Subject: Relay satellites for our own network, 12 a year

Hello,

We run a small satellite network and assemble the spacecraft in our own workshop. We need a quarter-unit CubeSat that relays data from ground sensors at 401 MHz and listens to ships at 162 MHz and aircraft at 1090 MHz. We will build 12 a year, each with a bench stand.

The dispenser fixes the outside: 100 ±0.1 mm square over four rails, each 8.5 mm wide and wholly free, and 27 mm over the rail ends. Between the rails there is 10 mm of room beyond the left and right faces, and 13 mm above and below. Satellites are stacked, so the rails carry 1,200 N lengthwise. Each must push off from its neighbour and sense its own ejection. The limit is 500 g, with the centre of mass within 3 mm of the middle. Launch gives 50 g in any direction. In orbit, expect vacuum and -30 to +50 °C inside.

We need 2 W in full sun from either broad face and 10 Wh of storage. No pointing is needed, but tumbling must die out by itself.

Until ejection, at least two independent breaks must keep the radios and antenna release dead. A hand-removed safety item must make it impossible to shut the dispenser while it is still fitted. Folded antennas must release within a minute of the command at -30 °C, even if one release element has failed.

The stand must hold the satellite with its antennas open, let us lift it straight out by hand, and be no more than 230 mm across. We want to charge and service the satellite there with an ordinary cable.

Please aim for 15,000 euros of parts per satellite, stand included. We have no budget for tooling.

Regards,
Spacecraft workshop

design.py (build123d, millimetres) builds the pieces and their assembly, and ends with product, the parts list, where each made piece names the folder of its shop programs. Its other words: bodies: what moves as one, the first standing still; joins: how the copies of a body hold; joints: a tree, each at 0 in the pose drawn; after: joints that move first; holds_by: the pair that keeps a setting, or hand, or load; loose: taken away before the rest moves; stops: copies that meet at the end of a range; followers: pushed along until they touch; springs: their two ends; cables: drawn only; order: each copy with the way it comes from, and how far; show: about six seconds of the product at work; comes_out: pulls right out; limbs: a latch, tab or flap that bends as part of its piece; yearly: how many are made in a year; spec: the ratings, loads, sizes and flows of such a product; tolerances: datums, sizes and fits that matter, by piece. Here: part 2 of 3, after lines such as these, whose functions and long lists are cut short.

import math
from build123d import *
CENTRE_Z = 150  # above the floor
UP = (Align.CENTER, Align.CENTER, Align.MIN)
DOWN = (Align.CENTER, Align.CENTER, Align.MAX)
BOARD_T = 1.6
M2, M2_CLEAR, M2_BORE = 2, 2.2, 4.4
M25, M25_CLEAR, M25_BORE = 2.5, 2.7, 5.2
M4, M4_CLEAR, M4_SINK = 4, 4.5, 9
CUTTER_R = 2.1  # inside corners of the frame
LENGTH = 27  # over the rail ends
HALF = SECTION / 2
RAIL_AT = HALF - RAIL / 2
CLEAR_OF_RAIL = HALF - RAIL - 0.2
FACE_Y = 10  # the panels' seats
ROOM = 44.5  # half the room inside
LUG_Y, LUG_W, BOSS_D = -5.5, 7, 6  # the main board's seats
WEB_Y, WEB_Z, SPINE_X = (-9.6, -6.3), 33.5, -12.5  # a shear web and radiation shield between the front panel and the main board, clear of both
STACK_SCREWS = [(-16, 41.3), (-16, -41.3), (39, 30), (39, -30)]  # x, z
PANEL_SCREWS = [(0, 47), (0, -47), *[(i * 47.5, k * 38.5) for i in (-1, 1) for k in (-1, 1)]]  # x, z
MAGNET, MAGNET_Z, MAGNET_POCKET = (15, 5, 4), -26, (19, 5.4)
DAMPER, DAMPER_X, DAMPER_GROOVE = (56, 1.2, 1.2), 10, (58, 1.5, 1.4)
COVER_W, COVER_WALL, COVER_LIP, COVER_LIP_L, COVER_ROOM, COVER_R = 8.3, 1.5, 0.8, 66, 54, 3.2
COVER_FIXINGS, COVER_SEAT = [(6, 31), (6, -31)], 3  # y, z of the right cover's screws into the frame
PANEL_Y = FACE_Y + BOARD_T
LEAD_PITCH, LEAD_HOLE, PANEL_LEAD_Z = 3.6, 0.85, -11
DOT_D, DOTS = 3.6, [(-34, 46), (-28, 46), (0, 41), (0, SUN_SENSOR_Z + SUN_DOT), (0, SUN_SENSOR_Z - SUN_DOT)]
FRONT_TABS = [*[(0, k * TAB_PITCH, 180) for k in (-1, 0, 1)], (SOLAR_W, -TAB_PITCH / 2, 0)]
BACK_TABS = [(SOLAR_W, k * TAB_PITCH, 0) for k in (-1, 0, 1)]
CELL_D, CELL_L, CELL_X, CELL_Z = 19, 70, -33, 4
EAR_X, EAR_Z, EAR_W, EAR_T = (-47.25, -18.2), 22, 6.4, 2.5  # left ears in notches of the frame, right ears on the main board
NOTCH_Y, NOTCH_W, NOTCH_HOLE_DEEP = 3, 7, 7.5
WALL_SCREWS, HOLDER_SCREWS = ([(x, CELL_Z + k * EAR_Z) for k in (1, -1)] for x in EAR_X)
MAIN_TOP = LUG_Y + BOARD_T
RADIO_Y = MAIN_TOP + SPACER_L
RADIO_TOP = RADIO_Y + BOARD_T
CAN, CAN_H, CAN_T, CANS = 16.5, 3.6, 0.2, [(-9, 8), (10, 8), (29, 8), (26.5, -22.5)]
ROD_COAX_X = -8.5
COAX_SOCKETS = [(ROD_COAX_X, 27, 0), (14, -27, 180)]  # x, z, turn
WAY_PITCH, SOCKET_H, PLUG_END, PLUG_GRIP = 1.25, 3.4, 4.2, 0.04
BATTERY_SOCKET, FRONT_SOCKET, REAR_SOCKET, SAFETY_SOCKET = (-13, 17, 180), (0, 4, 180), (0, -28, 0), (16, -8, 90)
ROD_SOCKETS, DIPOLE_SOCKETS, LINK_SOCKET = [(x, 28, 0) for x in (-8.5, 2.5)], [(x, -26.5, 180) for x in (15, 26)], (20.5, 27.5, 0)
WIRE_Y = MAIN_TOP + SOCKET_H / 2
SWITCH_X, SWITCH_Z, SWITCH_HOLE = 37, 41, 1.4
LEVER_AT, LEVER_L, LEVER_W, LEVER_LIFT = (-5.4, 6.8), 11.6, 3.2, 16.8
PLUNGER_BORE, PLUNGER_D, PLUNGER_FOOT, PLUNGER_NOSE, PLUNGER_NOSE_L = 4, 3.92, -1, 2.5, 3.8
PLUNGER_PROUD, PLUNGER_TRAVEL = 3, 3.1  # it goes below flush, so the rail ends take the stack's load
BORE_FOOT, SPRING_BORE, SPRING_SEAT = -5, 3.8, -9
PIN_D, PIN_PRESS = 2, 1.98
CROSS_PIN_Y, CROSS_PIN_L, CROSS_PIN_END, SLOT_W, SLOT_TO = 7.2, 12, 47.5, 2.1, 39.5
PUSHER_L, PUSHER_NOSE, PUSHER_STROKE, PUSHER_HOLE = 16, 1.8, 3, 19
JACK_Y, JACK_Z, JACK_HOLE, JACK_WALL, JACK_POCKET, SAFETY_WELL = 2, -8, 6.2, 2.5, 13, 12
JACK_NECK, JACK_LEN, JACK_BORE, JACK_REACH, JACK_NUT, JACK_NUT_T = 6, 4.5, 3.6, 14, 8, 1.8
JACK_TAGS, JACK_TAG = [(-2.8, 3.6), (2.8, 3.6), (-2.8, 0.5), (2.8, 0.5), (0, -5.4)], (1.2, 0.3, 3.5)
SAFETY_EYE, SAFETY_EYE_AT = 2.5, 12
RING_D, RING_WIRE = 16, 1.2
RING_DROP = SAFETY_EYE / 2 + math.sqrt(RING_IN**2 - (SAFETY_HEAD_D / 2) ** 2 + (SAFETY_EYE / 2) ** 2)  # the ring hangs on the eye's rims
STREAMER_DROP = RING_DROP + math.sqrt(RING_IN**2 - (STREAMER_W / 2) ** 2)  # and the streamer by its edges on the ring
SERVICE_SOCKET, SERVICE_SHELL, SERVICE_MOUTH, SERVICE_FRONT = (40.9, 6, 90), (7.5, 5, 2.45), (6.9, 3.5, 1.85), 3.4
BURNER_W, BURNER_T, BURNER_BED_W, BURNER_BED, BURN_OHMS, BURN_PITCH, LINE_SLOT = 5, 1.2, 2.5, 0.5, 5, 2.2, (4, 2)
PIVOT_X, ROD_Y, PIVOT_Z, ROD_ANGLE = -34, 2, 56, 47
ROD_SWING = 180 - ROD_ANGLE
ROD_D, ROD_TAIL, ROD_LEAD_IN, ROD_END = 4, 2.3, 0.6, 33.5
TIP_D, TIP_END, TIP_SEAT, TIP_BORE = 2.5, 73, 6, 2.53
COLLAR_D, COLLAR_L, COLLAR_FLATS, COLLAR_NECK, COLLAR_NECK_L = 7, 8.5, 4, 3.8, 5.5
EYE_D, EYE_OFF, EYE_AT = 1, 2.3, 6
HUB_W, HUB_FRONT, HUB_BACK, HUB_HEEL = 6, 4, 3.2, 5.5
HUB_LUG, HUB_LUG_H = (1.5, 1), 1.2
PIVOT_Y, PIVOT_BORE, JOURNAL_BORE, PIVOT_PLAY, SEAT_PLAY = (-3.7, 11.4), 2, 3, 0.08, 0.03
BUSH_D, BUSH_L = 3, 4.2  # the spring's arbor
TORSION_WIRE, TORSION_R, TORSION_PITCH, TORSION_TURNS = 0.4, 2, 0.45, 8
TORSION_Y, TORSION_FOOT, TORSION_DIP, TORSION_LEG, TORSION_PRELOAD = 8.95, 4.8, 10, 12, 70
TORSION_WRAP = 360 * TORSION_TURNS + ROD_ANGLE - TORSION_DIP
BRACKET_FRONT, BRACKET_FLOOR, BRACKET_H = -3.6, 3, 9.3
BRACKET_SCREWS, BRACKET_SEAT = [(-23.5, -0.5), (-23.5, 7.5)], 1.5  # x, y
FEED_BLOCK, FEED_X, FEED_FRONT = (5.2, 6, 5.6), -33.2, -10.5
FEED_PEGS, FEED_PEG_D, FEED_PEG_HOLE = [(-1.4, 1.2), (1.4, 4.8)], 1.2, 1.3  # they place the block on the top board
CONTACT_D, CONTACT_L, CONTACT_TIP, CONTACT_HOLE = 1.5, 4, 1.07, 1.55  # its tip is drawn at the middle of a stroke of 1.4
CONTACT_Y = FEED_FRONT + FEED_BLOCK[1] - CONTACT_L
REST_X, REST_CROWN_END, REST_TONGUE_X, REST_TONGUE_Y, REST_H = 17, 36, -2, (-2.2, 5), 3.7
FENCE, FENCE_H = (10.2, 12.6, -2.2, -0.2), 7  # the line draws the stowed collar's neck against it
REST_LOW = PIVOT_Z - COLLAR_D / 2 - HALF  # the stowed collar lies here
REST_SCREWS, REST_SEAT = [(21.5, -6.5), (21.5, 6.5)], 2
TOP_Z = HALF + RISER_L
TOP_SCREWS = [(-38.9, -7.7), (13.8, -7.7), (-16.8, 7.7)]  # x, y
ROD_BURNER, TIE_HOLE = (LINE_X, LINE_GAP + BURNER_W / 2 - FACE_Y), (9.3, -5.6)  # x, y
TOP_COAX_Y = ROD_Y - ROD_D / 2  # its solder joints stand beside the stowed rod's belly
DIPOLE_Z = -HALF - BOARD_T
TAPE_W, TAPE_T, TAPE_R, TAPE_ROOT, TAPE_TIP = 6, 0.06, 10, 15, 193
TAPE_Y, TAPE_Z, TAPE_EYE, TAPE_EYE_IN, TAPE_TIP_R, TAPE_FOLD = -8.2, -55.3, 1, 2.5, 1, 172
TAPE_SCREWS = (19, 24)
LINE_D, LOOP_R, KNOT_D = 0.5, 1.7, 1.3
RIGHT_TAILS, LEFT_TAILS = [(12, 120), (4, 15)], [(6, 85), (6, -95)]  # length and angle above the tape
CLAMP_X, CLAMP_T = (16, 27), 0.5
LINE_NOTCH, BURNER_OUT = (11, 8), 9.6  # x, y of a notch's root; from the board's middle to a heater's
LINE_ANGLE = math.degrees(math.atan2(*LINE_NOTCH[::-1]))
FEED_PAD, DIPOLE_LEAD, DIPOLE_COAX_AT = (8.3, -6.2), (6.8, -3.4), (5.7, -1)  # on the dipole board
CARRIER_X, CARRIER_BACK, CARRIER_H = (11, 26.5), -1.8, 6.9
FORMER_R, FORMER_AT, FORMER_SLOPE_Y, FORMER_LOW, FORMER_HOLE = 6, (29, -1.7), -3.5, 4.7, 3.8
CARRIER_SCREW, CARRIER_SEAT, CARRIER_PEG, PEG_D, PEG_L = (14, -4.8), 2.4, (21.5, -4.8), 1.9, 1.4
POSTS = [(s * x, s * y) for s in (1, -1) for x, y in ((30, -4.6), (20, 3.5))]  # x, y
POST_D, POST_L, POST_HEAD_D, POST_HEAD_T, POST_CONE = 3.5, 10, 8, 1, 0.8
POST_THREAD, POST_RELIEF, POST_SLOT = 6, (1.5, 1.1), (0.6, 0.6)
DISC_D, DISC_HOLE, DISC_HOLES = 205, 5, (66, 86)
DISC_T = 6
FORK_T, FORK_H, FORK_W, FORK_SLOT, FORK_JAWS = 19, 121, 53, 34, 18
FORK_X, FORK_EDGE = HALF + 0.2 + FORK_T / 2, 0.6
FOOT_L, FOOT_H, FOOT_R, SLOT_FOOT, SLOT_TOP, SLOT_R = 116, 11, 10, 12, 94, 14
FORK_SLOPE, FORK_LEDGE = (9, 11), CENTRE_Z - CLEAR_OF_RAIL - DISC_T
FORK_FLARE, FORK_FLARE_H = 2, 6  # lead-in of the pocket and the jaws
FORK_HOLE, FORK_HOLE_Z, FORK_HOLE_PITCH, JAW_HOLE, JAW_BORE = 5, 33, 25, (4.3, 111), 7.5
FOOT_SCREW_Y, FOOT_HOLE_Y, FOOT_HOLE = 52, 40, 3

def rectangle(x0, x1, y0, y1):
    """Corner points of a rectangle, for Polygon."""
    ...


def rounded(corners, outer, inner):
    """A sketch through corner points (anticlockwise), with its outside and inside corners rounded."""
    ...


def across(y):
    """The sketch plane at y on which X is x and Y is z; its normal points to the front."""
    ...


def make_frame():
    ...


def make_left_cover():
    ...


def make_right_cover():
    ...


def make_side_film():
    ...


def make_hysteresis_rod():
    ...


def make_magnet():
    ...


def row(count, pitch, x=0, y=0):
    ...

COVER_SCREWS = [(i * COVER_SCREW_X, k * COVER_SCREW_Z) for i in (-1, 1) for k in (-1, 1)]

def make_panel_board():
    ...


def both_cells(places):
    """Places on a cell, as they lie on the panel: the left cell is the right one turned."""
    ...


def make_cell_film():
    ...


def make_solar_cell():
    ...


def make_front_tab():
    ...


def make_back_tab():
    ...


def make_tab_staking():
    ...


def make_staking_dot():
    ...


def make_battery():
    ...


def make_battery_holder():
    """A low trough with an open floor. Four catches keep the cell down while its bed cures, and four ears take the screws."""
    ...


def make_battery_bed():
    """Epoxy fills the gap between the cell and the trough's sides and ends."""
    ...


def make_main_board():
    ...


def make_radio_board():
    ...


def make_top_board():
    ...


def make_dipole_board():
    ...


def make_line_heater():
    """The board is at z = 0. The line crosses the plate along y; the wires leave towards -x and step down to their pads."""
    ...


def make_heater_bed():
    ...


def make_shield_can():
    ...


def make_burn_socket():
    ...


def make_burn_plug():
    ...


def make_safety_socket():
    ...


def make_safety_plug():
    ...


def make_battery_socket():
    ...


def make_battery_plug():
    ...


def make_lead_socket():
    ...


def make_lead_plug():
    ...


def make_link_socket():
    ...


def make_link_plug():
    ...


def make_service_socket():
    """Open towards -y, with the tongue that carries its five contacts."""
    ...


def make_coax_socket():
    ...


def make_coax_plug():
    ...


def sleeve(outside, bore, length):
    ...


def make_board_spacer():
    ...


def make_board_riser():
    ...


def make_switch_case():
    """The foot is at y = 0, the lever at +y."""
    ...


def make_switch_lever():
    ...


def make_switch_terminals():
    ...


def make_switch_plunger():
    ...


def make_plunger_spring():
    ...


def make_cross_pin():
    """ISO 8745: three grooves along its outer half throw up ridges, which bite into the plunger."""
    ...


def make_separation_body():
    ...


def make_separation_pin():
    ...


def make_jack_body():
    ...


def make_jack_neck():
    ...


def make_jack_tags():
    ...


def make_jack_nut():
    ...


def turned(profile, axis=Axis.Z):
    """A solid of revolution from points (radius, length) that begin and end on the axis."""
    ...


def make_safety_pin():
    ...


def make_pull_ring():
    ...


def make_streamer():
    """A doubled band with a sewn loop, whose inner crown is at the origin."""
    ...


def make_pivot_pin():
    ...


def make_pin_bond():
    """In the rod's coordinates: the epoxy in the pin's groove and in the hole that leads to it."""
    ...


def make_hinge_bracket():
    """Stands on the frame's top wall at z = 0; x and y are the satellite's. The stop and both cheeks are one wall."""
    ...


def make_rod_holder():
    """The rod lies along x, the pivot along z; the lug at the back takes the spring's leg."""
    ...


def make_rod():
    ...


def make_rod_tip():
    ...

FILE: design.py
def make_collar():
    """Along x from its foot; the hold-down line goes through the eyes."""
    with BuildPart() as collar:
        with BuildSketch(Plane.YZ):
            Circle(COLLAR_D / 2)
            Rectangle(COLLAR_D, COLLAR_FLATS, mode=Mode.INTERSECT)
        extrude(amount=COLLAR_L)
        with BuildSketch(Plane.YZ):
            Circle(COLLAR_NECK / 2)
        extrude(amount=COLLAR_L + COLLAR_NECK_L)
        with Locations(Plane.YZ.offset(COLLAR_L + COLLAR_NECK_L)):
            CounterSinkHole(TIP_BORE / 2, TIP_BORE / 2 + 0.2, counter_sink_angle=90)
        with Locations((EYE_AT, 0)), GridLocations(1, 2 * EYE_OFF, 1, 2):
            Hole(EYE_D / 2)
    return collar.part


def make_spring_bush():
    return sleeve(BUSH_D, PIVOT_BORE, BUSH_L)


def make_torsion_spring():
    """Left-hand coils up z. The foot lies along +y, the leg leaves at the top."""
    rise = TORSION_PITCH * TORSION_WRAP / 360
    with BuildLine() as path:
        coil = Helix(TORSION_PITCH, rise, TORSION_R, lefthand=True)
    with BuildPart() as spring:
        ends = [Plane(coil @ end, z_dir=(coil % end).project_to_plane(Plane.XY)) for end in (0, 1)]
        with BuildSketch(ends[0]):
            Circle(TORSION_WIRE / 2)
        sweep(path=coil, is_frenet=True)
        for end, length in zip(ends, (-TORSION_FOOT, TORSION_LEG)):
            with BuildSketch(end):
                Circle(TORSION_WIRE / 2)
            extrude(amount=length)
    return spring.part


def make_feed_block():
    """It holds the spring contact that takes the signal from the pivot pin's front end to the top board."""
    with BuildPart() as block:
        Box(*FEED_BLOCK, align=(Align.CENTER, Align.MIN, Align.MIN))
        chamfer(block.edges().filter_by(Axis.Z), 0.3)
        with Locations(*FEED_PEGS):
            Cylinder(FEED_PEG_D / 2, BOARD_T, align=DOWN)
        with Locations(Plane((PIVOT_X - FEED_X, FEED_BLOCK[1], PIVOT_Z - TOP_Z - BOARD_T), z_dir=(0, 1, 0))):
            Hole(CONTACT_HOLE / 2, CONTACT_L)
    return block.part


def make_feed_contact():
    with BuildPart() as contact:
        Cylinder(CONTACT_D / 2, CONTACT_L, align=UP)
        Cylinder(CONTACT_TIP / 2, PIVOT_Y[0] - CONTACT_Y, align=UP)
        fillet(contact.edges().sort_by(Axis.Z)[-1], 0.4)
    return contact.part


def make_rod_rest():
    y0, y1 = REST_TONGUE_Y
    with BuildPart() as rest:
        with BuildSketch():
            add(rounded([(REST_X, -PANEL_Y), (CLEAR_OF_RAIL, -PANEL_Y), (CLEAR_OF_RAIL, PANEL_Y), (REST_X, PANEL_Y), (REST_X, y1), (REST_TONGUE_X, y1), (REST_TONGUE_X, y0), (REST_X, y0)], 0, CUTTER_R))
        extrude(amount=REST_LOW)
        for corners, height in (((REST_X, REST_CROWN_END, -PANEL_Y, PANEL_Y), REST_H), (FENCE, FENCE_H)):
            with BuildSketch():
                Polygon(*rectangle(*corners), align=None)
            extrude(amount=height)
        with Locations(*[(x, y, REST_H) for x, y in REST_SCREWS]):
            CounterBoreHole(M2_CLEAR / 2, M2_BORE / 2, REST_H - REST_SEAT)
    return rest.part


TAPE_ARC = math.degrees(TAPE_W / (TAPE_R + TAPE_T / 2))


def curved_strip(x0, x1, radius, thickness, holes):
    """A strip along x, hollow towards +y like the tape, whose inner crown is at y = 0; holes are (x, diameter)."""
    with BuildPart() as strip:
        with BuildSketch(Plane.YZ.offset(x0)):
            with BuildLine():
                inner, outer = (CenterArc((TAPE_R, 0), r, 180 - TAPE_ARC / 2, TAPE_ARC) for r in (radius, radius + thickness))
                Line(inner @ 0, outer @ 0)
                Line(inner @ 1, outer @ 1)
            make_face()
        extrude(amount=x1 - x0)
        for x, d in holes:
            with Locations(Plane.XZ), Locations((x, 0)):
                Hole(d / 2)
    return strip.part


def make_tape():
    with BuildPart() as tape:
        add(curved_strip(TAPE_ROOT, TAPE_TIP, TAPE_R, TAPE_T, [*[(x, M2_CLEAR) for x in TAPE_SCREWS], (TAPE_TIP - TAPE_EYE_IN, TAPE_EYE)]))
        fillet(tape.edges().filter_by(GeomType.LINE).group_by(Axis.X)[-1], TAPE_TIP_R)
    return tape.part


def line_end(tails):
    """What is left of the melted hold-down line: a loop through the tape's eye (at the origin), its knot, and two tails with beads."""
    knot = Vector(2 * LOOP_R, 0, 0)
    with BuildPart() as line:
        with Locations((LOOP_R, 0)):
            Torus(LOOP_R, LINE_D / 2)
        with Locations(Location(knot, (0, 0, 90))):
            Sphere(KNOT_D / 2)
        for length, angle in tails:
            with Locations(Plane(knot, z_dir=(math.cos(math.radians(angle)), -0.22, math.sin(math.radians(angle))))):
                Cylinder(LINE_D / 2, length, align=UP)
                with Locations((0, 0, length)):
                    Sphere(0.9 * LINE_D)
    return line.part


def make_right_line_end():
    return line_end(RIGHT_TAILS)


def make_left_line_end():
    return line_end(LEFT_TAILS)


def make_root_clamp():
    return curved_strip(*CLAMP_X, TAPE_R + TAPE_T, CLAMP_T, [(x, M2_CLEAR) for x in TAPE_SCREWS])


def make_tape_carrier():
    """In the tape's coordinates: its front has the tape's curve, its top lies on the dipole board, and the outer post passes through its former."""
    top, back, axis = DIPOLE_Z - TAPE_Z, CARRIER_BACK - TAPE_Y, FORMER_AT[1] - TAPE_Y
    with BuildPart() as carrier:
        with BuildSketch(Plane.XY.offset(top)):
            with Locations((FORMER_AT[0], axis)):
                Circle(FORMER_R)
            Polygon(*rectangle(0, FORMER_AT[0], 0, 2 * axis), align=None, mode=Mode.SUBTRACT)
            Polygon(*rectangle(CARRIER_X[1], FORMER_AT[0], axis - FORMER_R, axis + FORMER_R), align=None)
            with Locations((POSTS[0][0], POSTS[0][1] - TAPE_Y)):
                Circle(FORMER_HOLE / 2, mode=Mode.SUBTRACT)
        extrude(amount=-CARRIER_H)
        with BuildSketch(Plane.YZ):
            Polygon((FORMER_SLOPE_Y - TAPE_Y, top - CARRIER_H), (axis + FORMER_R, top - CARRIER_H), (axis + FORMER_R, top - FORMER_LOW), align=None)
        extrude(amount=FORMER_AT[0] + FORMER_R, mode=Mode.SUBTRACT)
        with BuildSketch(Plane.YZ.offset(CARRIER_X[0])):
            Polygon(*rectangle(-1, back, top - CARRIER_H, top), align=None)
            with Locations((TAPE_R, 0)):
                Circle(TAPE_R, mode=Mode.INTERSECT)
        extrude(amount=CARRIER_X[1] - CARRIER_X[0])
        with Locations((CARRIER_PEG[0], CARRIER_PEG[1] - TAPE_Y, top)):
            Cylinder(PEG_D / 2, PEG_L, align=UP)
        chamfer(carrier.edges().sort_by(Axis.Z)[-1], 0.3)
        with Locations(Plane((CARRIER_SCREW[0], CARRIER_SCREW[1] - TAPE_Y, top - CARRIER_H), z_dir=(0, 0, -1))):
            CounterBoreHole(M2_CLEAR / 2, M2_BORE / 2, CARRIER_H - CARRIER_SEAT)
        with Locations(*[Plane((x, back, 0), z_dir=(0, 1, 0)) for x in TAPE_SCREWS]):
            CounterBoreHole(M2_CLEAR / 2, 1.5, 4)  # for the inserts
    return carrier.part


POST_PROFILE = [(0, -POST_THREAD), (M2 / 2 - 0.3, -POST_THREAD), (M2 / 2, 0.3 - POST_THREAD), (M2 / 2, -POST_RELIEF[1]), (POST_RELIEF[0] / 2, -POST_RELIEF[1]), (POST_RELIEF[0] / 2, 0), (POST_D / 2, 0),
                (POST_D / 2, POST_L - POST_HEAD_T - POST_CONE), (POST_D / 2 + POST_CONE, POST_L - POST_HEAD_T), (POST_HEAD_D / 2, POST_L - POST_HEAD_T), (POST_HEAD_D / 2, POST_L), (0, POST_L)]


def make_post():
    with BuildPart() as post:
        add(turned(POST_PROFILE))
        with Locations((0, 0, POST_L)):
            Box(POST_HEAD_D, *POST_SLOT, align=DOWN, mode=Mode.SUBTRACT)  # for the driver
    return post.part


def make_fork():
    """Stands on z = 0 with the satellite towards -x; the side cover sits in the pocket between its jaws."""
    inner = -FORK_T / 2
    with BuildPart() as fork:
        with BuildSketch(Plane.YZ) as side:
            Rectangle(FORK_W, FORK_H, align=(Align.CENTER, Align.MIN))
            Rectangle(FOOT_L, FOOT_H, align=(Align.CENTER, Align.MIN))
            fillet(side.vertices().filter_by(lambda v: abs(v.X) < FORK_W and abs(v.Y - FOOT_H) < 0.1), FOOT_R)
            fillet(side.vertices().group_by(Axis.Y)[-1], 3.5)
            fillet(side.vertices().filter_by(lambda v: abs(v.X) > FORK_W and v.Y > 1), 2)
            with BuildSketch(mode=Mode.SUBTRACT) as slot:
                Polygon(*rectangle(-FORK_SLOT / 2, FORK_SLOT / 2, SLOT_FOOT, SLOT_TOP), align=None)
                fillet(slot.vertices().group_by(Axis.Y)[0], SLOT_R)
                fillet(slot.vertices().group_by(Axis.Y)[-1], FOOT_R)
            jaw = [(FORK_JAWS / 2, SLOT_TOP - FOOT_R), (FORK_JAWS / 2, FORK_H - FORK_FLARE_H / 2), (FORK_JAWS / 2 + FORK_FLARE, FORK_H)]
            Polygon(*jaw, *[(-y, z) for y, z in jaw[::-1]], align=None, mode=Mode.SUBTRACT)
        extrude(amount=FORK_T / 2, both=True)
        chamfer([edge for side in fork.faces().filter_by(Axis.X) for edge in side.edges() if edge.center().Z > 0.1], FORK_EDGE)
        with BuildSketch(Plane.XZ) as front:
            Polygon((inner, 0), (-inner, 0), (-inner, FORK_H), (inner + FORK_SLOPE[0], FORK_H), (inner, FORK_H - FORK_SLOPE[1]), align=None)
            fillet(front.vertices().filter_by(lambda v: v.Y > 1 and v.X < 1), 8)
        extrude(amount=FOOT_L, both=True, mode=Mode.INTERSECT)
        pocket = (2 * COVER_W + 0.2, 2 * PANEL_Y + 0.6)
        for z, flare in ((FORK_H - FORK_FLARE_H, 0), (FORK_H, FORK_FLARE)):
            with BuildSketch(Plane((inner, 0, z))):
                Rectangle(*[size + 2 * flare for size in pocket])
        loft(mode=Mode.SUBTRACT)
        with Locations((inner, 0, FORK_LEDGE)):
            Box(*pocket, FORK_H, align=UP, mode=Mode.SUBTRACT)
            Box(2 * (COVER_W - COVER_WALL), LENGTH + 0.6, FORK_H, align=UP, mode=Mode.SUBTRACT)  # clear of the screw heads
        with Locations(across(-FORK_W / 2)):
            with Locations(*[(0, FORK_HOLE_Z + k * FORK_HOLE_PITCH) for k in range(3)]):
                Hole(FORK_HOLE / 2)
            with Locations(JAW_HOLE):
                CounterBoreHole(M4_CLEAR / 2, JAW_BORE / 2, 3)
        with GridLocations(1, 2 * FOOT_SCREW_Y, 1, 2):
            Hole(2.5, FOOT_H)  # for the inserts
        with GridLocations(1, FOOT_HOLE_Y, 1, 3):
            Hole(FOOT_HOLE / 2, 2 * FOOT_H)
    return fork.part


FOOT_SCREWS = [(i * FORK_X, k * FOOT_SCREW_Y) for i in (1, -1) for k in (1, -1)]


def make_disc():
    with BuildPart() as disc:
        Cylinder(DISC_D / 2, DISC_T, align=UP)
        with GridLocations(*DISC_HOLES, 2, 2):
            Hole(DISC_HOLE / 2)
        with Locations(*[Plane((x, y, 0), z_dir=(0, 0, -1)) for x, y in FOOT_SCREWS]):
            CounterSinkHole(M4_CLEAR / 2, M4_SINK / 2, counter_sink_angle=90)
    return disc.part


def screw(d, length, head):
    """A screw's shank under a head given as points (radius, height) from the shank to its top."""
    return turned([(0, -length), (0.38 * d, -length), (d / 2, 0.12 * d - length), *head, (0, head[-1][1])])


def domed_screw(d, length, head_d, rim, height, crown):
    with BuildPart() as part:
        with BuildSketch(Plane.XZ):
            with BuildLine():
                Polyline((crown / 2, height), (0, height), (0, -length), (0.38 * d, -length), (d / 2, 0.12 * d - length), (d / 2, 0), (head_d / 2, 0), (head_d / 2, rim))
                RadiusArc((crown / 2, height), (head_d / 2, rim), 0.45 * head_d)
            make_face()
        revolve(axis=Axis.Z)
    return part.part


def button_screw(length):
    with BuildPart() as part:
        add(domed_screw(M25, length, 4.7, 0.2, 1.4, 1.9))
        with BuildSketch(Plane.XY.offset(1.4)):
            RegularPolygon(0.75, 6, major_radius=False)
        extrude(amount=-1, mode=Mode.SUBTRACT)
    return part.part


def pan_screw(length):
    with BuildPart() as part:
        add(domed_screw(M2, length, 4, 0.65, 1.6, 2.2))
        with Locations((0, 0, 1.6)), PolarLocations(0, 2, angular_range=180):
            Box(2, 0.5, 1, align=DOWN, mode=Mode.SUBTRACT)
    return part.part


def make_panel_screw():
    return button_screw(6)


def make_fixing_screw():
    return button_screw(8)


def make_stack_screw():
    return button_screw(14)


def make_short_screw():
    return pan_screw(6)


def make_tape_screw():
    return pan_screw(6)


def make_long_screw():
    return pan_screw(8)


def make_foot_screw():
    with BuildPart() as part:
        add(screw(M4, 12, [(M4 / 2, -2.48), (4.48, 0)]))
        with BuildSketch():
            RegularPolygon(1.25, 6, major_radius=False)
        extrude(amount=-1.5, mode=Mode.SUBTRACT)
    return part.part


def insert(d, length):
    with BuildPart() as part:
        Cylinder(d / 2 + 0.5, length, align=DOWN)
        Hole(d / 2)
    return part.part


def make_tape_insert():
    return insert(M2, 4)


def make_foot_insert():
    return insert(M4, 6)


# Places
SAT = Pos(0, 0, CENTRE_Z)
SIDES = [SAT, SAT * Rot(0, 0, 180)]  # front and rear, or right and left
DIAGONAL = [SAT, SAT * Rot(0, 180, 0)]  # upper right and lower left
OTHER_DIAGONAL = [SAT * Rot(0, 90 * s, 0) for s in (-1, 1)]
TO_REAR, TO_RIGHT, TO_FLOOR = Rot(-90, 0, 0), Location(Plane.YZ), Rot(180, 0, 0)
PANELS = [side * Location(across(-FACE_Y)) for side in SIDES]
SWITCHES = [corner * Location(Plane((SWITCH_X, MAIN_TOP, SWITCH_Z), x_dir=(0, 0, 1), z_dir=(-1, 0, 0))) for corner in DIAGONAL]
JACK = SAT * Pos(ROOM, JACK_Y, JACK_Z) * TO_RIGHT * Rot(0, 0, 90)
EYE = SAT * Pos(ROOM + JACK_LEN + SAFETY_EYE_AT, JACK_Y, JACK_Z)
ARMS = [side * Pos(0, TAPE_Y, TAPE_Z) for side in SIDES]
PIVOT = SAT * Pos(PIVOT_X, ROD_Y, PIVOT_Z) * Location(Plane.XZ)
ROD = PIVOT * Rot(0, 0, ROD_SWING)
BURNERS = [SAT * Pos(*ROD_BURNER, TOP_Z + BOARD_T), SAT * Pos(*ROD_BURNER, TOP_Z) * TO_FLOOR, *[side * Rot(0, 0, LINE_ANGLE) * Pos(BURNER_OUT, 0, -HALF) * Rot(0, 0, 90) for side in SIDES]]
FORKS = [Rot(0, 0, turn) * Pos(FORK_X, 0, DISC_T) for turn in (0, 180)]


def on_board(y, x, z, turn=0):
    """A place on an inner board's face at y, which looks to the rear."""
    return SAT * Pos(x, y, z) * TO_REAR * Rot(0, 0, turn)


def on_panels(points):
    return [panel * Pos(x, z, BOARD_T) * Rot(0, 0, *turn or [0]) for panel in PANELS for x, z, *turn in points]


def on_top(points, z):
    return [SAT * Pos(x, y, z) for x, y in points]


LEAD_SOCKETS = [on_board(MAIN_TOP, *place) for place in (FRONT_SOCKET, REAR_SOCKET)]
BURN_SOCKETS = [on_board(MAIN_TOP, *place) for place in ROD_SOCKETS + DIPOLE_SOCKETS]
LINK_SOCKETS = [on_board(y, *LINK_SOCKET) for y in (MAIN_TOP, RADIO_TOP)]
COAX_PLACES = [on_board(RADIO_TOP, *place) for place in COAX_SOCKETS]
CELL_PLACES, TAB_PLACES = both_cells([(0, 0, 0)]), both_cells(FRONT_TABS + BACK_TABS)
BATTERY = SAT * Pos(CELL_X, 0, CELL_Z)


def copies(piece, places):
    return [place * piece for place in places]


if __name__ == "__main__":
    short_screw, long_screw, fixing_screw = make_short_screw(), make_long_screw(), make_fixing_screw()
    assembly = Compound(children=[
        make_disc(),  # Stand disc-1
        *copies(make_fork(), FORKS),  # Stand fork
        *copies(make_foot_insert(), [Pos(x, y, DISC_T) * TO_FLOOR for x, y in FOOT_SCREWS]),  # Foot insert
        *copies(make_foot_screw(), [Pos(x, y, 0) * TO_FLOOR for x, y in FOOT_SCREWS]),  # Foot screw
        SAT * make_frame(),  # Frame-1
        SIDES[0] * Pos(HALF, 0, 0) * make_right_cover(),  # Right cover-1
        SIDES[1] * Pos(HALF, 0, 0) * make_left_cover(),  # Left cover-1
        *copies(fixing_screw, [side * Pos(HALF + COVER_SEAT, y, z) * TO_RIGHT for side in SIDES for y, z in COVER_FIXINGS]),  # Fixing screw
        SIDES[1] * Pos(HALF + COVER_W, 0, 0) * TO_RIGHT * make_side_film(),  # Side film-1
        SAT * Pos(HALF - MAGNET[2], 0, MAGNET_Z) * Rot(0, 90, 0) * make_magnet(),  # Attitude magnet-1
        SAT * Location(across(WEB_Y[0] + DAMPER_GROOVE[2])) * Pos(DAMPER_X, MAGNET_Z) * make_hysteresis_rod(),  # Hysteresis rod-1
        *copies(make_panel_board(), PANELS),  # Panel board
        *copies(make_cell_film(), on_panels(CELL_PLACES)),  # Cell film
        *copies(make_solar_cell(), on_panels(CELL_PLACES)),  # Solar cell
        *copies(make_front_tab(), on_panels(both_cells(FRONT_TABS))),  # Cell tab
        *copies(make_back_tab(), on_panels(both_cells(BACK_TABS))),  # Back tab
        *copies(make_tab_staking(), on_panels(TAB_PLACES)),  # Tab staking
        *copies(make_staking_dot(), on_panels(DOTS)),  # Staking dot
        *copies(make_panel_screw(), on_panels(PANEL_SCREWS)),  # Panel screw
        *copies(short_screw, on_panels(COVER_SCREWS)),  # Short screw
        on_board(LUG_Y, 0, 0) * make_main_board(),  # Main board-1
        on_board(RADIO_Y, 0, 0) * make_radio_board(),  # Radio board-1
        *copies(make_board_spacer(), [on_board(MAIN_TOP, x, z) for x, z in STACK_SCREWS]),  # Board spacer
        *copies(make_stack_screw(), [on_board(RADIO_TOP, x, z) for x, z in STACK_SCREWS]),  # Stack screw
        *copies(make_shield_can(), [on_board(RADIO_TOP, x, z) for x, z in CANS]),  # Shield can
        *copies(make_lead_socket(), LEAD_SOCKETS),  # Lead socket
        *copies(make_lead_plug(), LEAD_SOCKETS),  # Lead plug
        on_board(MAIN_TOP, *BATTERY_SOCKET) * make_battery_socket(),  # Battery socket-1
        on_board(MAIN_TOP, *BATTERY_SOCKET) * make_battery_plug(),  # Battery plug-1
        on_board(MAIN_TOP, *SAFETY_SOCKET) * make_safety_socket(),  # Safety socket-1
        on_board(MAIN_TOP, *SAFETY_SOCKET) * make_safety_plug(),  # Safety plug-1
        on_board(MAIN_TOP, *SERVICE_SOCKET) * make_service_socket(),  # Service socket-1
        *copies(make_burn_socket(), BURN_SOCKETS),  # Burn socket
        *copies(make_burn_plug(), BURN_SOCKETS),  # Burn plug
        *copies(make_link_socket(), LINK_SOCKETS),  # Link socket
        *copies(make_link_plug(), LINK_SOCKETS),  # Link plug
        *copies(make_coax_socket(), COAX_PLACES),  # Coax socket
        *copies(make_coax_plug(), COAX_PLACES),  # Coax plug
        BATTERY * make_battery(),  # Battery-1
        BATTERY * make_battery_holder(),  # Battery holder-1
        BATTERY * make_battery_bed(),  # Battery bed-1
        *copies(fixing_screw, [on_board(y + EAR_T, x, z) for y, places in ((MAIN_TOP, HOLDER_SCREWS), (NOTCH_Y, WALL_SCREWS)) for x, z in places]),  # Fixing screw
        *copies(make_switch_case(), SWITCHES),  # Deployment switch
        *copies(make_switch_lever(), SWITCHES),  # Switch lever
        *copies(make_switch_terminals(), SWITCHES),  # Switch terminals
        *copies(make_switch_plunger(), [corner * Pos(RAIL_AT, PLUNGER_FOOT, RAIL_AT) * TO_REAR for corner in DIAGONAL]),  # Switch plunger
        *copies(make_plunger_spring(), [corner * Pos(RAIL_AT, SPRING_SEAT, RAIL_AT) * TO_REAR for corner in DIAGONAL]),  # Plunger spring

        *copies(make_cross_pin(), [corner * Pos(CROSS_PIN_END - CROSS_PIN_L, CROSS_PIN_Y, RAIL_AT) * TO_RIGHT for corner in DIAGONAL]),  # Cross pin
        *copies(make_separation_body(), [corner * Pos(RAIL_AT, LENGTH / 2, RAIL_AT) * TO_REAR for corner in OTHER_DIAGONAL]),  # Separation plunger
        *copies(make_separation_pin(), [corner * Pos(RAIL_AT, LENGTH / 2, RAIL_AT) * TO_REAR for corner in OTHER_DIAGONAL]),  # Separation pin
        JACK * make_jack_body(),  # Jack socket-1
        JACK * make_jack_neck(),  # Jack neck-1
        JACK * make_jack_tags(),  # Jack tags-1
        JACK * make_jack_nut(),  # Jack nut-1
        JACK * Pos(0, 0, JACK_LEN) * make_safety_pin(),  # Safety pin-1
        EYE * Pos(0, 0, -RING_DROP) * TO_RIGHT * make_pull_ring(),  # Pull ring-1
        EYE * Pos(0, 0, -STREAMER_DROP) * make_streamer(),  # Streamer-1
        SAT * Pos(0, 0, HALF) * make_hinge_bracket(),  # Hinge bracket-1
        SAT * Pos(0, 0, HALF) * make_rod_rest(),  # Rod rest-1
        *copies(short_screw, on_top(BRACKET_SCREWS, HALF + BRACKET_SEAT) + on_top(REST_SCREWS, HALF + REST_SEAT)),  # Short screw
        SAT * Pos(0, 0, TOP_Z) * make_top_board(),  # Top board-1
        *copies(make_board_riser(), on_top(TOP_SCREWS, HALF)),  # Board riser
        *copies(long_screw, on_top(TOP_SCREWS, TOP_Z + BOARD_T)),  # Long screw
        SAT * Pos(FEED_X, FEED_FRONT, TOP_Z + BOARD_T) * make_feed_block(),  # Feed block-1
        SAT * Pos(PIVOT_X, CONTACT_Y, PIVOT_Z) * TO_REAR * make_feed_contact(),  # Feed contact-1
        ROD * make_rod_holder(),  # Rod holder-1
        ROD * make_rod(),  # Antenna rod-1
        ROD * make_rod_tip(),  # Rod tip-1
        ROD * Pos(ROD_END, 0, 0) * make_collar(),  # Rod collar-1
        ROD * Pos(0, 0, ROD_Y - PIVOT_Y[1]) * make_pivot_pin(),  # Pivot pin-1
        ROD * make_pin_bond(),  # Pin bond-1
        PIVOT * Pos(0, 0, -HUB_W / 2 - BUSH_L - 0.05) * make_spring_bush(),  # Spring bush-1
        PIVOT * Pos(0, 0, ROD_Y - TORSION_Y) * Rot(0, 0, 270 - TORSION_DIP) * make_torsion_spring(),  # Torsion spring-1
        SAT * Pos(0, 0, -HALF) * TO_FLOOR * make_dipole_board(),  # Dipole board-1
        *copies(make_line_heater(), BURNERS),  # Line heater
        *copies(make_heater_bed(), BURNERS),  # Heater bed
        *copies(make_post(), [place * TO_FLOOR for place in on_top(POSTS, DIPOLE_Z)]),  # Tape post
        *copies(make_tape_carrier(), ARMS),  # Tape carrier
        *copies(make_tape(), ARMS),  # Antenna tape
        ARMS[0] * Pos(TAPE_TIP - TAPE_EYE_IN, 0, 0) * make_right_line_end(),  # Right line end-1
        ARMS[1] * Pos(TAPE_TIP - TAPE_EYE_IN, 0, 0) * make_left_line_end(),  # Left line end-1
        *copies(make_root_clamp(), ARMS),  # Root clamp
        *copies(make_tape_insert(), [arm * Pos(x, CARRIER_BACK - TAPE_Y, 0) * TO_REAR for arm in ARMS for x in TAPE_SCREWS]),  # Tape insert
        *copies(make_tape_screw(), [arm * Pos(x, -TAPE_T - CLAMP_T, 0) * Rot(90, 0, 0) for arm in ARMS for x in TAPE_SCREWS]),  # Tape screw
        *copies(long_screw, [side * Pos(*CARRIER_SCREW, DIPOLE_Z - CARRIER_SEAT) * TO_FLOOR for side in SIDES]),  # Long screw
    ])


X, Y, Z = [1, 0, 0], [0, 1, 0], [0, 0, 1]
LEFT, FRONT, BELOW = [-1, 0, 0], [0, -1, 0], [0, 0, -1]
ALONG_ROD = [math.cos(math.radians(ROD_SWING)), 0, math.sin(math.radians(ROD_SWING))]
LIFT = 60  # out of the stand, so that the tapes can be folded


def at(x, y, z):
    return [x, y, CENTRE_Z + z]


def point(place, *local):
    return list((place * Pos(*local)).position)


def named(piece, *numbers):
    return [f"{piece}-{n}" for n in numbers]


def span(piece, first, last):
    return named(piece, *range(first, last + 1))


def made(folder, material, finish, **more):
    return {"folder": folder, "material": material, "finish": finish, **more}


def bought(name, material, finish, grams, **more):
    return {"bought": name, "material": material, "finish": finish, "grams": grams, **more}


def thread(male, d, pitch, start, end):
    return [{"male": male, "d": d, "pitch": pitch, "from": start, "to": end}]


def put(names, way=None, travel=30, **more):
    return {"put": [names] if isinstance(names, str) else names, **({"from": way, "travel": travel} if way else {}), **more}


def ribbon(colours, *stations):
    """Wires side by side. A station is a point, the way onward, and the step from one wire to the next."""
    offsets = [k - (len(colours) - 1) / 2 for k in range(len(colours))]
    return [{"d": 0.7, "finish": f"{colour} plastic", "through": [["satellite", list(Vector(at(*p)) + Vector(step) * k), way] for p, way, step in stations]} for colour, k in zip(colours, offsets)]


def coax(*stations):
    return {"d": 0.8, "finish": "grey plastic", "through": [["satellite", at(*p), way] for p, way in stations]}


def screen(core, ground, s):
    """The twisted screen of a coaxial cable, from its stripped end 2.5 short of the core's hole to the ground hole of the top (s = 1) or dipole board."""
    start = Vector(core) - Vector(0, 0, 2.5 * s)
    return {"d": 0.5, "finish": "tinned", "through": [["satellite", at(*start), list((Vector(ground) - start).normalized())], ["satellite", at(*ground), [0, 0, s]]]}


def mouth(place, y=WIRE_Y):
    """Where the wires leave the plug of a socket."""
    x, z, turn = place
    return x + PLUG_END * math.sin(math.radians(turn)), y, z + PLUG_END * math.cos(math.radians(turn))


def share(piece, n, each):
    """The copies of a piece that belong to the nth cell, panel or arm."""
    return span(piece, each * (n - 1) + 1, each * n)


def panel_steps(n, out):
    """Each cell comes with its tabs, and is bonded to its film on the board; the tabs are then soldered and staked."""
    cells = [put([f"Solar cell-{k}", *share("Cell tab", k, len(FRONT_TABS)), *share("Back tab", k, len(BACK_TABS))], out, 10) for k in (2 * n - 1, 2 * n)]
    return [put(f"Panel board-{n}"), put(share("Cell film", n, 2), out, 10), *cells, put(share("Tab staking", n, len(TAB_PLACES)) + share("Staking dot", n, len(DOTS)), in_place="poured")]


def arm_steps(n, out, back):
    """The clamp hangs on its feed wire, whose slack lets it be laid on the tape."""
    return [{"group": f"carrier {n}", "steps": [put(f"Tape carrier-{n}"), put(share("Tape insert", n, 2), back, 10)]}, put(f"@carrier {n}", BELOW), put(f"Long screw-{n + 3}", BELOW),
            put(f"Antenna tape-{n}", out, 10), put(f"Root clamp-{n}", out, 3), put(share("Tape screw", n, 2), out, 10)]


SWITCH, JACK_NAME = "D2F-01L lever microswitch 12.8 x 6.5 x 5.8, gold contacts for 1 mA to 0.1 A, 0.8 N", "3.5 mm panel jack with two gold-plated break contacts, three poles, 0.5 A"
SEPARATION = "CubeSat separation spring plunger M4 x 16, stroke 3, stainless, 2 to 6 N, thread lock"
SOLAR_CELL = "triple-junction solar cell 40 x 80 with cover glass, bypass diode and seven welded tabs of silver-plated Kovar, 2.4 V 1.2 W"
RTV = "red space-grade RTV silicone, dispensed"
NARROW, MIDDLING, WIDE = (WAY_PITCH, 0, 0), (BURN_PITCH, 0, 0), (LEAD_PITCH, 0, 0)
PANEL_WIRES, BURN_WIRES = ["red", "black", "yellow", "white", "blue"], ["red", "yellow", "black"]
REAR_LOOP = [(0, -20, Y), (2.2, -23.8, BELOW), (2.2, -32, BELOW), (4.5, -35, Y), (6.8, -32, Z), (6.8, -22, Z)]  # slack, to plug the panel in while it lies beside the frame
LINK_Y, COAX_Y = RADIO_TOP + SOCKET_H / 2, RADIO_TOP + 1.8
SAFETY_TAGS = [(JACK_Y - JACK_TAGS[tag][1], JACK_Z + JACK_TAGS[tag][0]) for tag in (2, 0, 1, 3)]  # y, z of both break contacts
TOP_COAX = [(x, y, TOP_Z) for x, y in row(2, LEAD_PITCH, ROD_COAX_X, TOP_COAX_Y)]  # core and screen
DIPOLE_COAX = [(x, y, -HALF) for x, y in row(2, BURN_PITCH, *DIPOLE_COAX_AT)]
MOVING = {
    "rod": ["Rod holder-1", "Antenna rod-1", "Rod tip-1", "Rod collar-1", "Pivot pin-1", "Pin bond-1"],
    **{f"switch plunger {n}": [f"Switch plunger-{n}", f"Cross pin-{n}"] for n in (1, 2)},
    **{f"switch lever {n}": [f"Switch lever-{n}"] for n in (1, 2)},
    **{f"separation pin {n}": [f"Separation pin-{n}"] for n in (1, 2)},
    "safety pin": ["Safety pin-1", "Pull ring-1", "Streamer-1"],
}
STAND = ["Stand disc-1", *span("Stand fork", 1, 2), *span("Foot insert", 1, 4), *span("Foot screw", 1, 4)]
PLUGS = {"Lead": 2, "Battery": 1, "Safety": 1, "Burn": 4, "Link": 2, "Coax": 2}
COUNTS = {"Frame": 1, "Right cover": 1, "Left cover": 1, "Side film": 1, "Fixing screw": 8, "Attitude magnet": 1, "Hysteresis rod": 1, "Panel board": 2, "Cell film": 4, "Solar cell": 4,
          "Cell tab": 4 * len(FRONT_TABS), "Back tab": 4 * len(BACK_TABS), "Tab staking": 2 * len(TAB_PLACES), "Staking dot": 2 * len(DOTS), "Panel screw": 12, "Short screw": 12, "Tape screw": 4,
          "Main board": 1, "Radio board": 1, "Board spacer": 4, "Stack screw": 4, "Shield can": len(CANS), "Service socket": 1, **{f"{kind} {half}": count for kind, count in PLUGS.items() for half in ("socket", "plug")},
          "Battery": 1, "Battery holder": 1, "Battery bed": 1, "Deployment switch": 2, "Switch terminals": 2, "Plunger spring": 2, "Separation plunger": 2, "Jack socket": 1, "Jack neck": 1, "Jack tags": 1, "Jack nut": 1,
          "Hinge bracket": 1, "Rod rest": 1, "Top board": 1, "Board riser": 3, "Long screw": 5, "Feed block": 1, "Feed contact": 1, "Spring bush": 1, "Torsion spring": 1,
          "Dipole board": 1, "Line heater": len(BURNERS), "Heater bed": len(BURNERS), "Tape post": 4, "Tape carrier": 2, "Antenna tape": 2, "Root clamp": 2, "Tape insert": 4, "Right line end": 1, "Left line end": 1}
MAIN_SOCKETS = [*span("Lead socket", 1, 2), *span("Burn socket", 1, 4), "Battery socket-1", "Safety socket-1", "Service socket-1", "Link socket-1"]
STOWED = {"rod hinge": ROD_SWING, "right tape fold": TAPE_FOLD, "left tape fold": TAPE_FOLD}
PRESSED = {**{f"switch plunger {n}": PLUNGER_PROUD for n in (1, 2)}, **{f"separation plunger {n}": PUSHER_STROKE for n in (1, 2)}}

product = {
    "name": "Quarter-unit relay satellite in its ground stand",
    "yearly": 12,
    "pieces": {
        "Stand disc": made("disc", "acetal (POM)", "white plastic"),
        "Stand fork": made("fork", "PETG", "#ece8dc plastic"),
        "Foot insert": {"bought": "INSERT M4x6"},
        "Foot screw": {"bought": "ISO10642 M4x12"},
        "Frame": made("frame", "aluminium 6061-T6", "black anodised"),
        "Right cover": made("right_cover", "aluminium 6061-T6", "white paint"),
        "Left cover": made("left_cover", "aluminium 6061-T6", "white paint"),
        "Side film": bought("white thermal control film 0.1, self-adhesive, cut to 80 x 19.4", "PET", "white plastic", 0.2),
        "Attitude magnet": bought("alnico 5 bar magnet 15 x 5 x 4", "alnico", "steel", 2.2),
        "Hysteresis rod": bought("HyMu-80 hysteresis rod 1.2 x 1.2 x 56, annealed", "nickel-iron", "steel", 0.7),
        "Panel board": made("panel_board", "FR4", "black plastic"),
        "Cell film": bought("polyimide film 0.1, adhesive on both sides, cut to the cell", "polyimide", "#3a2408 plastic", 0.42),
        "Solar cell": bought(SOLAR_CELL, "germanium and glass", "#07070c plastic", 3.6),
        "Cell tab": bought(SOLAR_CELL, "kovar", "silver", 0.03),
        "Back tab": bought(SOLAR_CELL, "kovar", "silver", 0.03),
        "Tab staking": bought(RTV + " bead", "silicone", "#8c3a22 plastic", 0.04),
        "Staking dot": bought(RTV + " dot", "silicone", "#3c2420 plastic", 0.01),
        "Panel screw": {"bought": "ISO7380 M2.5x6", "finish": "stainless steel"},
        "Fixing screw": {"bought": "ISO7380 M2.5x8", "finish": "stainless steel"},
        "Stack screw": {"bought": "ISO7380 M2.5x14", "finish": "stainless steel"},
        "Short screw": {"bought": "ISO7045 M2x6", "finish": "stainless steel"},
        "Tape screw": {"bought": "ISO7045 M2x6", "finish": "brass"},
        "Long screw": {"bought": "ISO7045 M2x8", "finish": "stainless steel"},
        "Main board": made("main_board", "FR4", "green plastic"),
        "Radio board": made("radio_board", "FR4", "green plastic"),
        "Top board": made("top_board", "FR4", "black plastic"),
        "Dipole board": made("dipole_board", "FR4", "black plastic"),
        "Line heater": bought(f"metal-ceramic heater plate 5 x 5 x 1.2 with nickel wires, {BURN_OHMS} ohm cold, 3.6 V 2.6 W, to 300 C", "alumina ceramic", "black", 0.12),
        "Heater bed": bought(RTV + " bed, to 260 C", "silicone", "#8c3a22 plastic", 0.008),
        "Board spacer": bought("round spacer M2.5 x 7, bore 2.7, outside 5, aluminium", "aluminium", "aluminium", 0.26),
        "Board riser": bought("round spacer M2 x 1.5, bore 2.2, outside 4, aluminium", "aluminium", "black anodised", 0.04),
        "Shield can": bought("board shield can 16.5 x 16.5 x 3.6, vented", "nickel silver", "nickel", 0.9),
        "Lead socket": bought("PicoBlade 53261-0571 socket, 5 ways, 1 A", "nylon", "#e8e2cc plastic", 0.2),
        "Lead plug": bought("PicoBlade 51021-0500 keyed plug, 5 ways, 1 A", "nylon", "white plastic", 0.1),
        "Battery socket": bought("PicoBlade 53261-0871 socket, 8 ways, 1 A", "nylon", "#e8e2cc plastic", 0.29),
        "Battery plug": bought("PicoBlade 51021-0800 keyed plug, 8 ways, 1 A", "nylon", "white plastic", 0.15),
        "Safety socket": bought("PicoBlade 53261-0471 socket, 4 ways, 1 A", "nylon", "#e8e2cc plastic", 0.17),
        "Safety plug": bought("PicoBlade 51021-0400 keyed plug, 4 ways, 1 A", "nylon", "white plastic", 0.08),
        "Service socket": bought("USB Micro-B receptacle, Molex 105017-0001, 1.8 A", "stainless steel", "nickel", 0.25),
        "Burn socket": bought("PicoBlade 53261-0371 socket, 3 ways, 1 A", "nylon", "#e8e2cc plastic", 0.15),
        "Burn plug": bought("PicoBlade 51021-0300 keyed plug, 3 ways, 1 A", "nylon", "white plastic", 0.06),
        "Link socket": bought("PicoBlade 53261-1471 socket, 14 ways, 1 A", "nylon", "#e8e2cc plastic", 0.46),
        "Link plug": bought("PicoBlade 51021-1400 keyed plug, 14 ways, 1 A", "nylon", "white plastic", 0.23),
        "Coax socket": bought("U.FL coaxial socket, 50 ohm", "phosphor bronze", "gold", 0.02),
        "Coax plug": bought("U.FL coaxial plug, 50 ohm", "phosphor bronze", "gold", 0.05),
        "Battery": bought("lithium-ion battery 18650, 3.6 V 3.3 Ah 12 Wh, with protection, two thermistors, 0.5 W film heater and eight leads, 19 x 70 over its sleeve", "steel", "#2f6fb0 plastic", 49),
        "Battery holder": made("battery_holder", "PA12", "black plastic"),
        "Battery bed": bought("flexible two-part epoxy resin 2216, poured", "epoxy resin", "grey plastic", 0.65),
        "Deployment switch": bought(SWITCH, "pbt", "black plastic", 0.45),
        "Switch lever": bought(SWITCH, "stainless steel 301", "stainless steel", 0.1),
        "Switch terminals": bought(SWITCH, "brass", "silver-plated", 0.066),
        "Switch plunger": made("switch_plunger", "acetal (POM)", "white plastic"),
        "Plunger spring": made("plunger_spring", "stainless steel 304", "stainless steel"),
        "Cross pin": bought(f"grooved pin {PIN_D} x {CROSS_PIN_L}, half-length taper, ISO 8745", "stainless steel", "stainless steel", 0.29),
        "Separation plunger": bought(SEPARATION, "stainless steel", "stainless steel", 0.6, threads=thread(True, M4, 0.7, [0, 0, -PUSHER_L], [0, 0, 0])),
        "Separation pin": bought(SEPARATION, "stainless steel", "stainless steel", 0.1),
        "Jack socket": bought(JACK_NAME, "pa6, glass-filled", "black plastic", 0.57),
        "Jack neck": bought(JACK_NAME, "brass, nickel-plated", "nickel", 0.59, threads=thread(True, JACK_NECK, 0.5, [0, 0, 0], [0, 0, JACK_LEN])),
        "Jack tags": bought(JACK_NAME, "brass, tinned", "tinned", 0.061),
        "Jack nut": bought("panel nut M6 x 0.5 for a 3.5 mm jack", "brass, nickel-plated", "nickel", 0.42, threads=thread(False, JACK_NECK, 0.5, [0, 0, JACK_WALL], [0, 0, JACK_WALL + JACK_NUT_T])),
        "Safety pin": made("safety_pin", "acetal (POM)", "red plastic"),
        "Pull ring": bought(f"split ring {RING_D}, wire {RING_WIRE}, stainless", "stainless steel", "stainless steel", 0.41),
        "Streamer": bought("red remove-before-flight streamer, woven band 8 x 30 with a sewn loop", "nylon webbing", "red plastic", 0.15),
        "Hinge bracket": made("hinge_bracket", "acetal (POM)", "black plastic"),
        "Rod rest": made("rod_rest", "acetal (POM)", "black plastic"),
        "Rod holder": made("rod_holder", "acetal (POM)", "black plastic"),
        "Feed block": made("feed_block", "brass C360", "brass"),
        "Feed contact": bought("spring-loaded contact pin, barrel 1.5 x 4, 5.5 long, stroke 1.4, 0.6 N at mid-stroke, 2 A", "brass, gold-plated", "gold", 0.04),
        "Antenna rod": made("rod", "brass C360", "nickel"),
        "Rod tip": made("rod_tip", "brass C360", "blackened brass"),
        "Rod collar": made("collar", "aluminium 6061-T6", "black anodised"),
        "Pivot pin": made("pivot_pin", "stainless steel 303", "gold"),
        "Pin bond": bought("silver-filled conductive epoxy resin, cures at room temperature, injected", "epoxy resin, silver-filled", "grey plastic", 0.008),
        "Spring bush": made("spring_bush", "brass C360", "brass"),
        "Torsion spring": made("torsion_spring", "stainless spring steel 301", "stainless steel", flexible=True),
        "Tape post": made("post", "aluminium 7075-T6", "black anodised", threads=thread(True, M2, 0.4, [0, 0, -POST_THREAD], [0, 0, -POST_RELIEF[1]])),
        "Tape carrier": made("tape_carrier", "PA12", "black plastic"),
        "Antenna tape": made("tape", "spring steel", "#b8760f paint", flexible=True),
        **{f"{side} line end": bought("braided polyethylene line 0.5, parts at 140 C, knotted", "UHMWPE", "white plastic", 0.01, flexible=True) for side in ("Right", "Left")},
        "Root clamp": made("root_clamp", "brass C260", "brass"),
        "Tape insert": {"bought": "INSERT M2x4"},
    },
    "bodies": {"stand": STAND, "satellite": [name for piece, count in COUNTS.items() for name in span(piece, 1, count)], **MOVING},
    # Every screw, post and separation plunger of the satellite has thread locker, and plugs and wires are staked with silicone
    "joins": [
        # the inserts are knurled, and melted in
        *[[f"Foot insert-{n + 1}", f"Stand fork-{n // 2 + 1}", "press"] for n in range(4)],
        *[[f"Tape insert-{n + 1}", f"Tape carrier-{n // 2 + 1}", "press"] for n in range(4)],
        *[[name, f"Cell film-{n}", "glue"] for n in range(1, 5) for name in (f"Solar cell-{n}", f"Panel board-{(n + 1) // 2}")],
        *[[name, f"Panel board-{n}", how] for n in (1, 2) for piece, how in (("Cell tab", "solder"), ("Back tab", "solder"), ("Tab staking", "glue"), ("Staking dot", "glue")) for name in share(piece, n, COUNTS[piece] // 2)],
        *[[name, "Main board-1", "solder"] for name in MAIN_SOCKETS + span("Switch terminals", 1, 2)],
        *[[name, "Top board-1", "glue"] for name in span("Board riser", 1, 3)],
        *[join for n, board in enumerate(["Top board-1"] * 2 + ["Dipole board-1"] * 2, 1) for join in
          ([f"Heater bed-{n}", board, "glue"], [f"Line heater-{n}", f"Heater bed-{n}", "glue"], [f"Line heater-{n}", board, "solder"])],
        *[[name, "Radio board-1", "solder"] for name in span("Shield can", 1, len(CANS)) + span("Coax socket", 1, 2) + ["Link socket-2"]],
        # the plugs are held by their sockets' friction locks
        *[[f"{kind} plug-{n}", f"{kind} socket-{n}", "press"] for kind, count in PLUGS.items() for n in range(1, count + 1)],
        *[[f"Cross pin-{n}", f"Switch plunger-{n}", "press"] for n in (1, 2)],
        ["Jack neck-1", "Jack socket-1", "crimp"],
        ["Right line end-1", "Antenna tape-1", "linked"],
        ["Left line end-1", "Antenna tape-2", "linked"],
        ["Attitude magnet-1", "Frame-1", "glue"],
        ["Hysteresis rod-1", "Frame-1", "glue"],
        ["Side film-1", "Left cover-1", "glue"],
        ["Battery-1", "Battery holder-1", "snap"],
        ["Battery bed-1", "Battery holder-1", "glue"],
        ["Battery bed-1", "Battery-1", "glue"],
        ["Feed block-1", "Top board-1", "solder"],
        ["Feed contact-1", "Feed block-1", "solder"],
        ["Rod tip-1", "Antenna rod-1", "solder"],
        ["Rod collar-1", "Rod tip-1", "glue"],
        ["Antenna rod-1", "Rod holder-1", "press"],  # and pinned by the pivot pin
        ["Pivot pin-1", "Antenna rod-1", "glue"],
        ["Pin bond-1", "Antenna rod-1", "glue"],
        ["Pull ring-1", "Safety pin-1", "linked"],
        ["Streamer-1", "Pull ring-1", "linked"],
    ],
    "tolerances": {"together": [["Antenna rod", "Rod holder"]]},
    "joints": [
        {"name": "lift", "type": "slide", "on": "stand", "moves": "satellite", "at": at(0, 0, 0), "axis": Z, "range": [0, LIFT], "comes_out": True, "holds_by": "hand"},
        {"name": "rod hinge", "type": "hinge", "on": "satellite", "moves": "rod", "at": at(PIVOT_X, ROD_Y, PIVOT_Z), "axis": Y, "range": [0, ROD_SWING]},
        *[{"name": f"switch plunger {n}", "type": "slide", "on": "satellite", "moves": f"switch plunger {n}", "at": at(s * RAIL_AT, CROSS_PIN_Y, s * RAIL_AT), "axis": FRONT, "range": [0, PLUNGER_TRAVEL]} for n, s in ((1, 1), (2, -1))],
        *[{"name": f"switch lever {n}", "type": "hinge", "on": "satellite", "moves": f"switch lever {n}", "at": point(SWITCHES[n - 1], *LEVER_AT, 0), "axis": [s, 0, 0], "range": [0, LEVER_LIFT - 0.2]} for n, s in ((1, 1), (2, -1))],
        *[{"name": f"separation plunger {n}", "type": "slide", "on": "satellite", "moves": f"separation pin {n}", "at": at(-s * RAIL_AT, LENGTH / 2, s * RAIL_AT), "axis": FRONT, "range": [0, PUSHER_STROKE]} for n, s in ((1, 1), (2, -1))],
        # the socket's tip spring holds the safety pin by its waist
        {"name": "safety pin", "type": "slide", "on": "satellite", "moves": "safety pin", "at": at(ROOM, JACK_Y, JACK_Z), "axis": X, "range": [0, 25], "loose": True},
    ],
    # Stowed, the tapes are wound tight as one double spiral: each goes round its own former, past the inner post and the other clamp's screws, round the other former and back to its own.
    "limbs": [{"name": f"{side} tape fold", "of": f"Antenna tape-{n}", "box": [[FORMER_AT[0], -2, -TAPE_W], [TAPE_TIP + 1, 2, TAPE_W]], "at": at(s * FORMER_AT[0], s * FORMER_AT[1], TAPE_Z), "axis": Z, "range": [0, TAPE_FOLD],
               "with": [f"{side.title()} line end-1"], "after": {"lift": LIFT}}
              for side, n, s in (("right", 1, 1), ("left", 2, -1))],
    "followers": [{"joint": f"switch lever {n}", "between": [f"Switch lever-{n}", f"Cross pin-{n}"], "toward": -1} for n in (1, 2)],
    "stops": [
        {"joint": "rod hinge", "at": 0, "between": ["Antenna rod-1", "Hinge bracket-1"]},
        {"joint": "rod hinge", "at": ROD_SWING, "between": ["Rod collar-1", "Rod rest-1"]},
        *[{"joint": f"switch plunger {n}", "at": end, "between": [f"Cross pin-{n}", "Frame-1"]} for n in (1, 2) for end in (0, PLUNGER_TRAVEL)],
    ],
    "springs": [
        {"copy": "Torsion spring-1", "from": ["satellite", at(PIVOT_X + TORSION_FOOT - 0.4, TORSION_Y, HALF + BRACKET_FLOOR + TORSION_WIRE / 2)], "to": ["rod", point(ROD, HUB_FRONT - HUB_LUG[0] / 2, HUB_BACK - HUB_LUG[1], -HUB_W / 2 - 0.3)]},
        *[{"copy": f"Plunger spring-{n}", "from": ["satellite", at(s * RAIL_AT, SPRING_SEAT, s * RAIL_AT)], "to": [f"switch plunger {n}", at(s * RAIL_AT, PLUNGER_FOOT, s * RAIL_AT)]} for n, s in ((1, 1), (2, -1))],
    ],
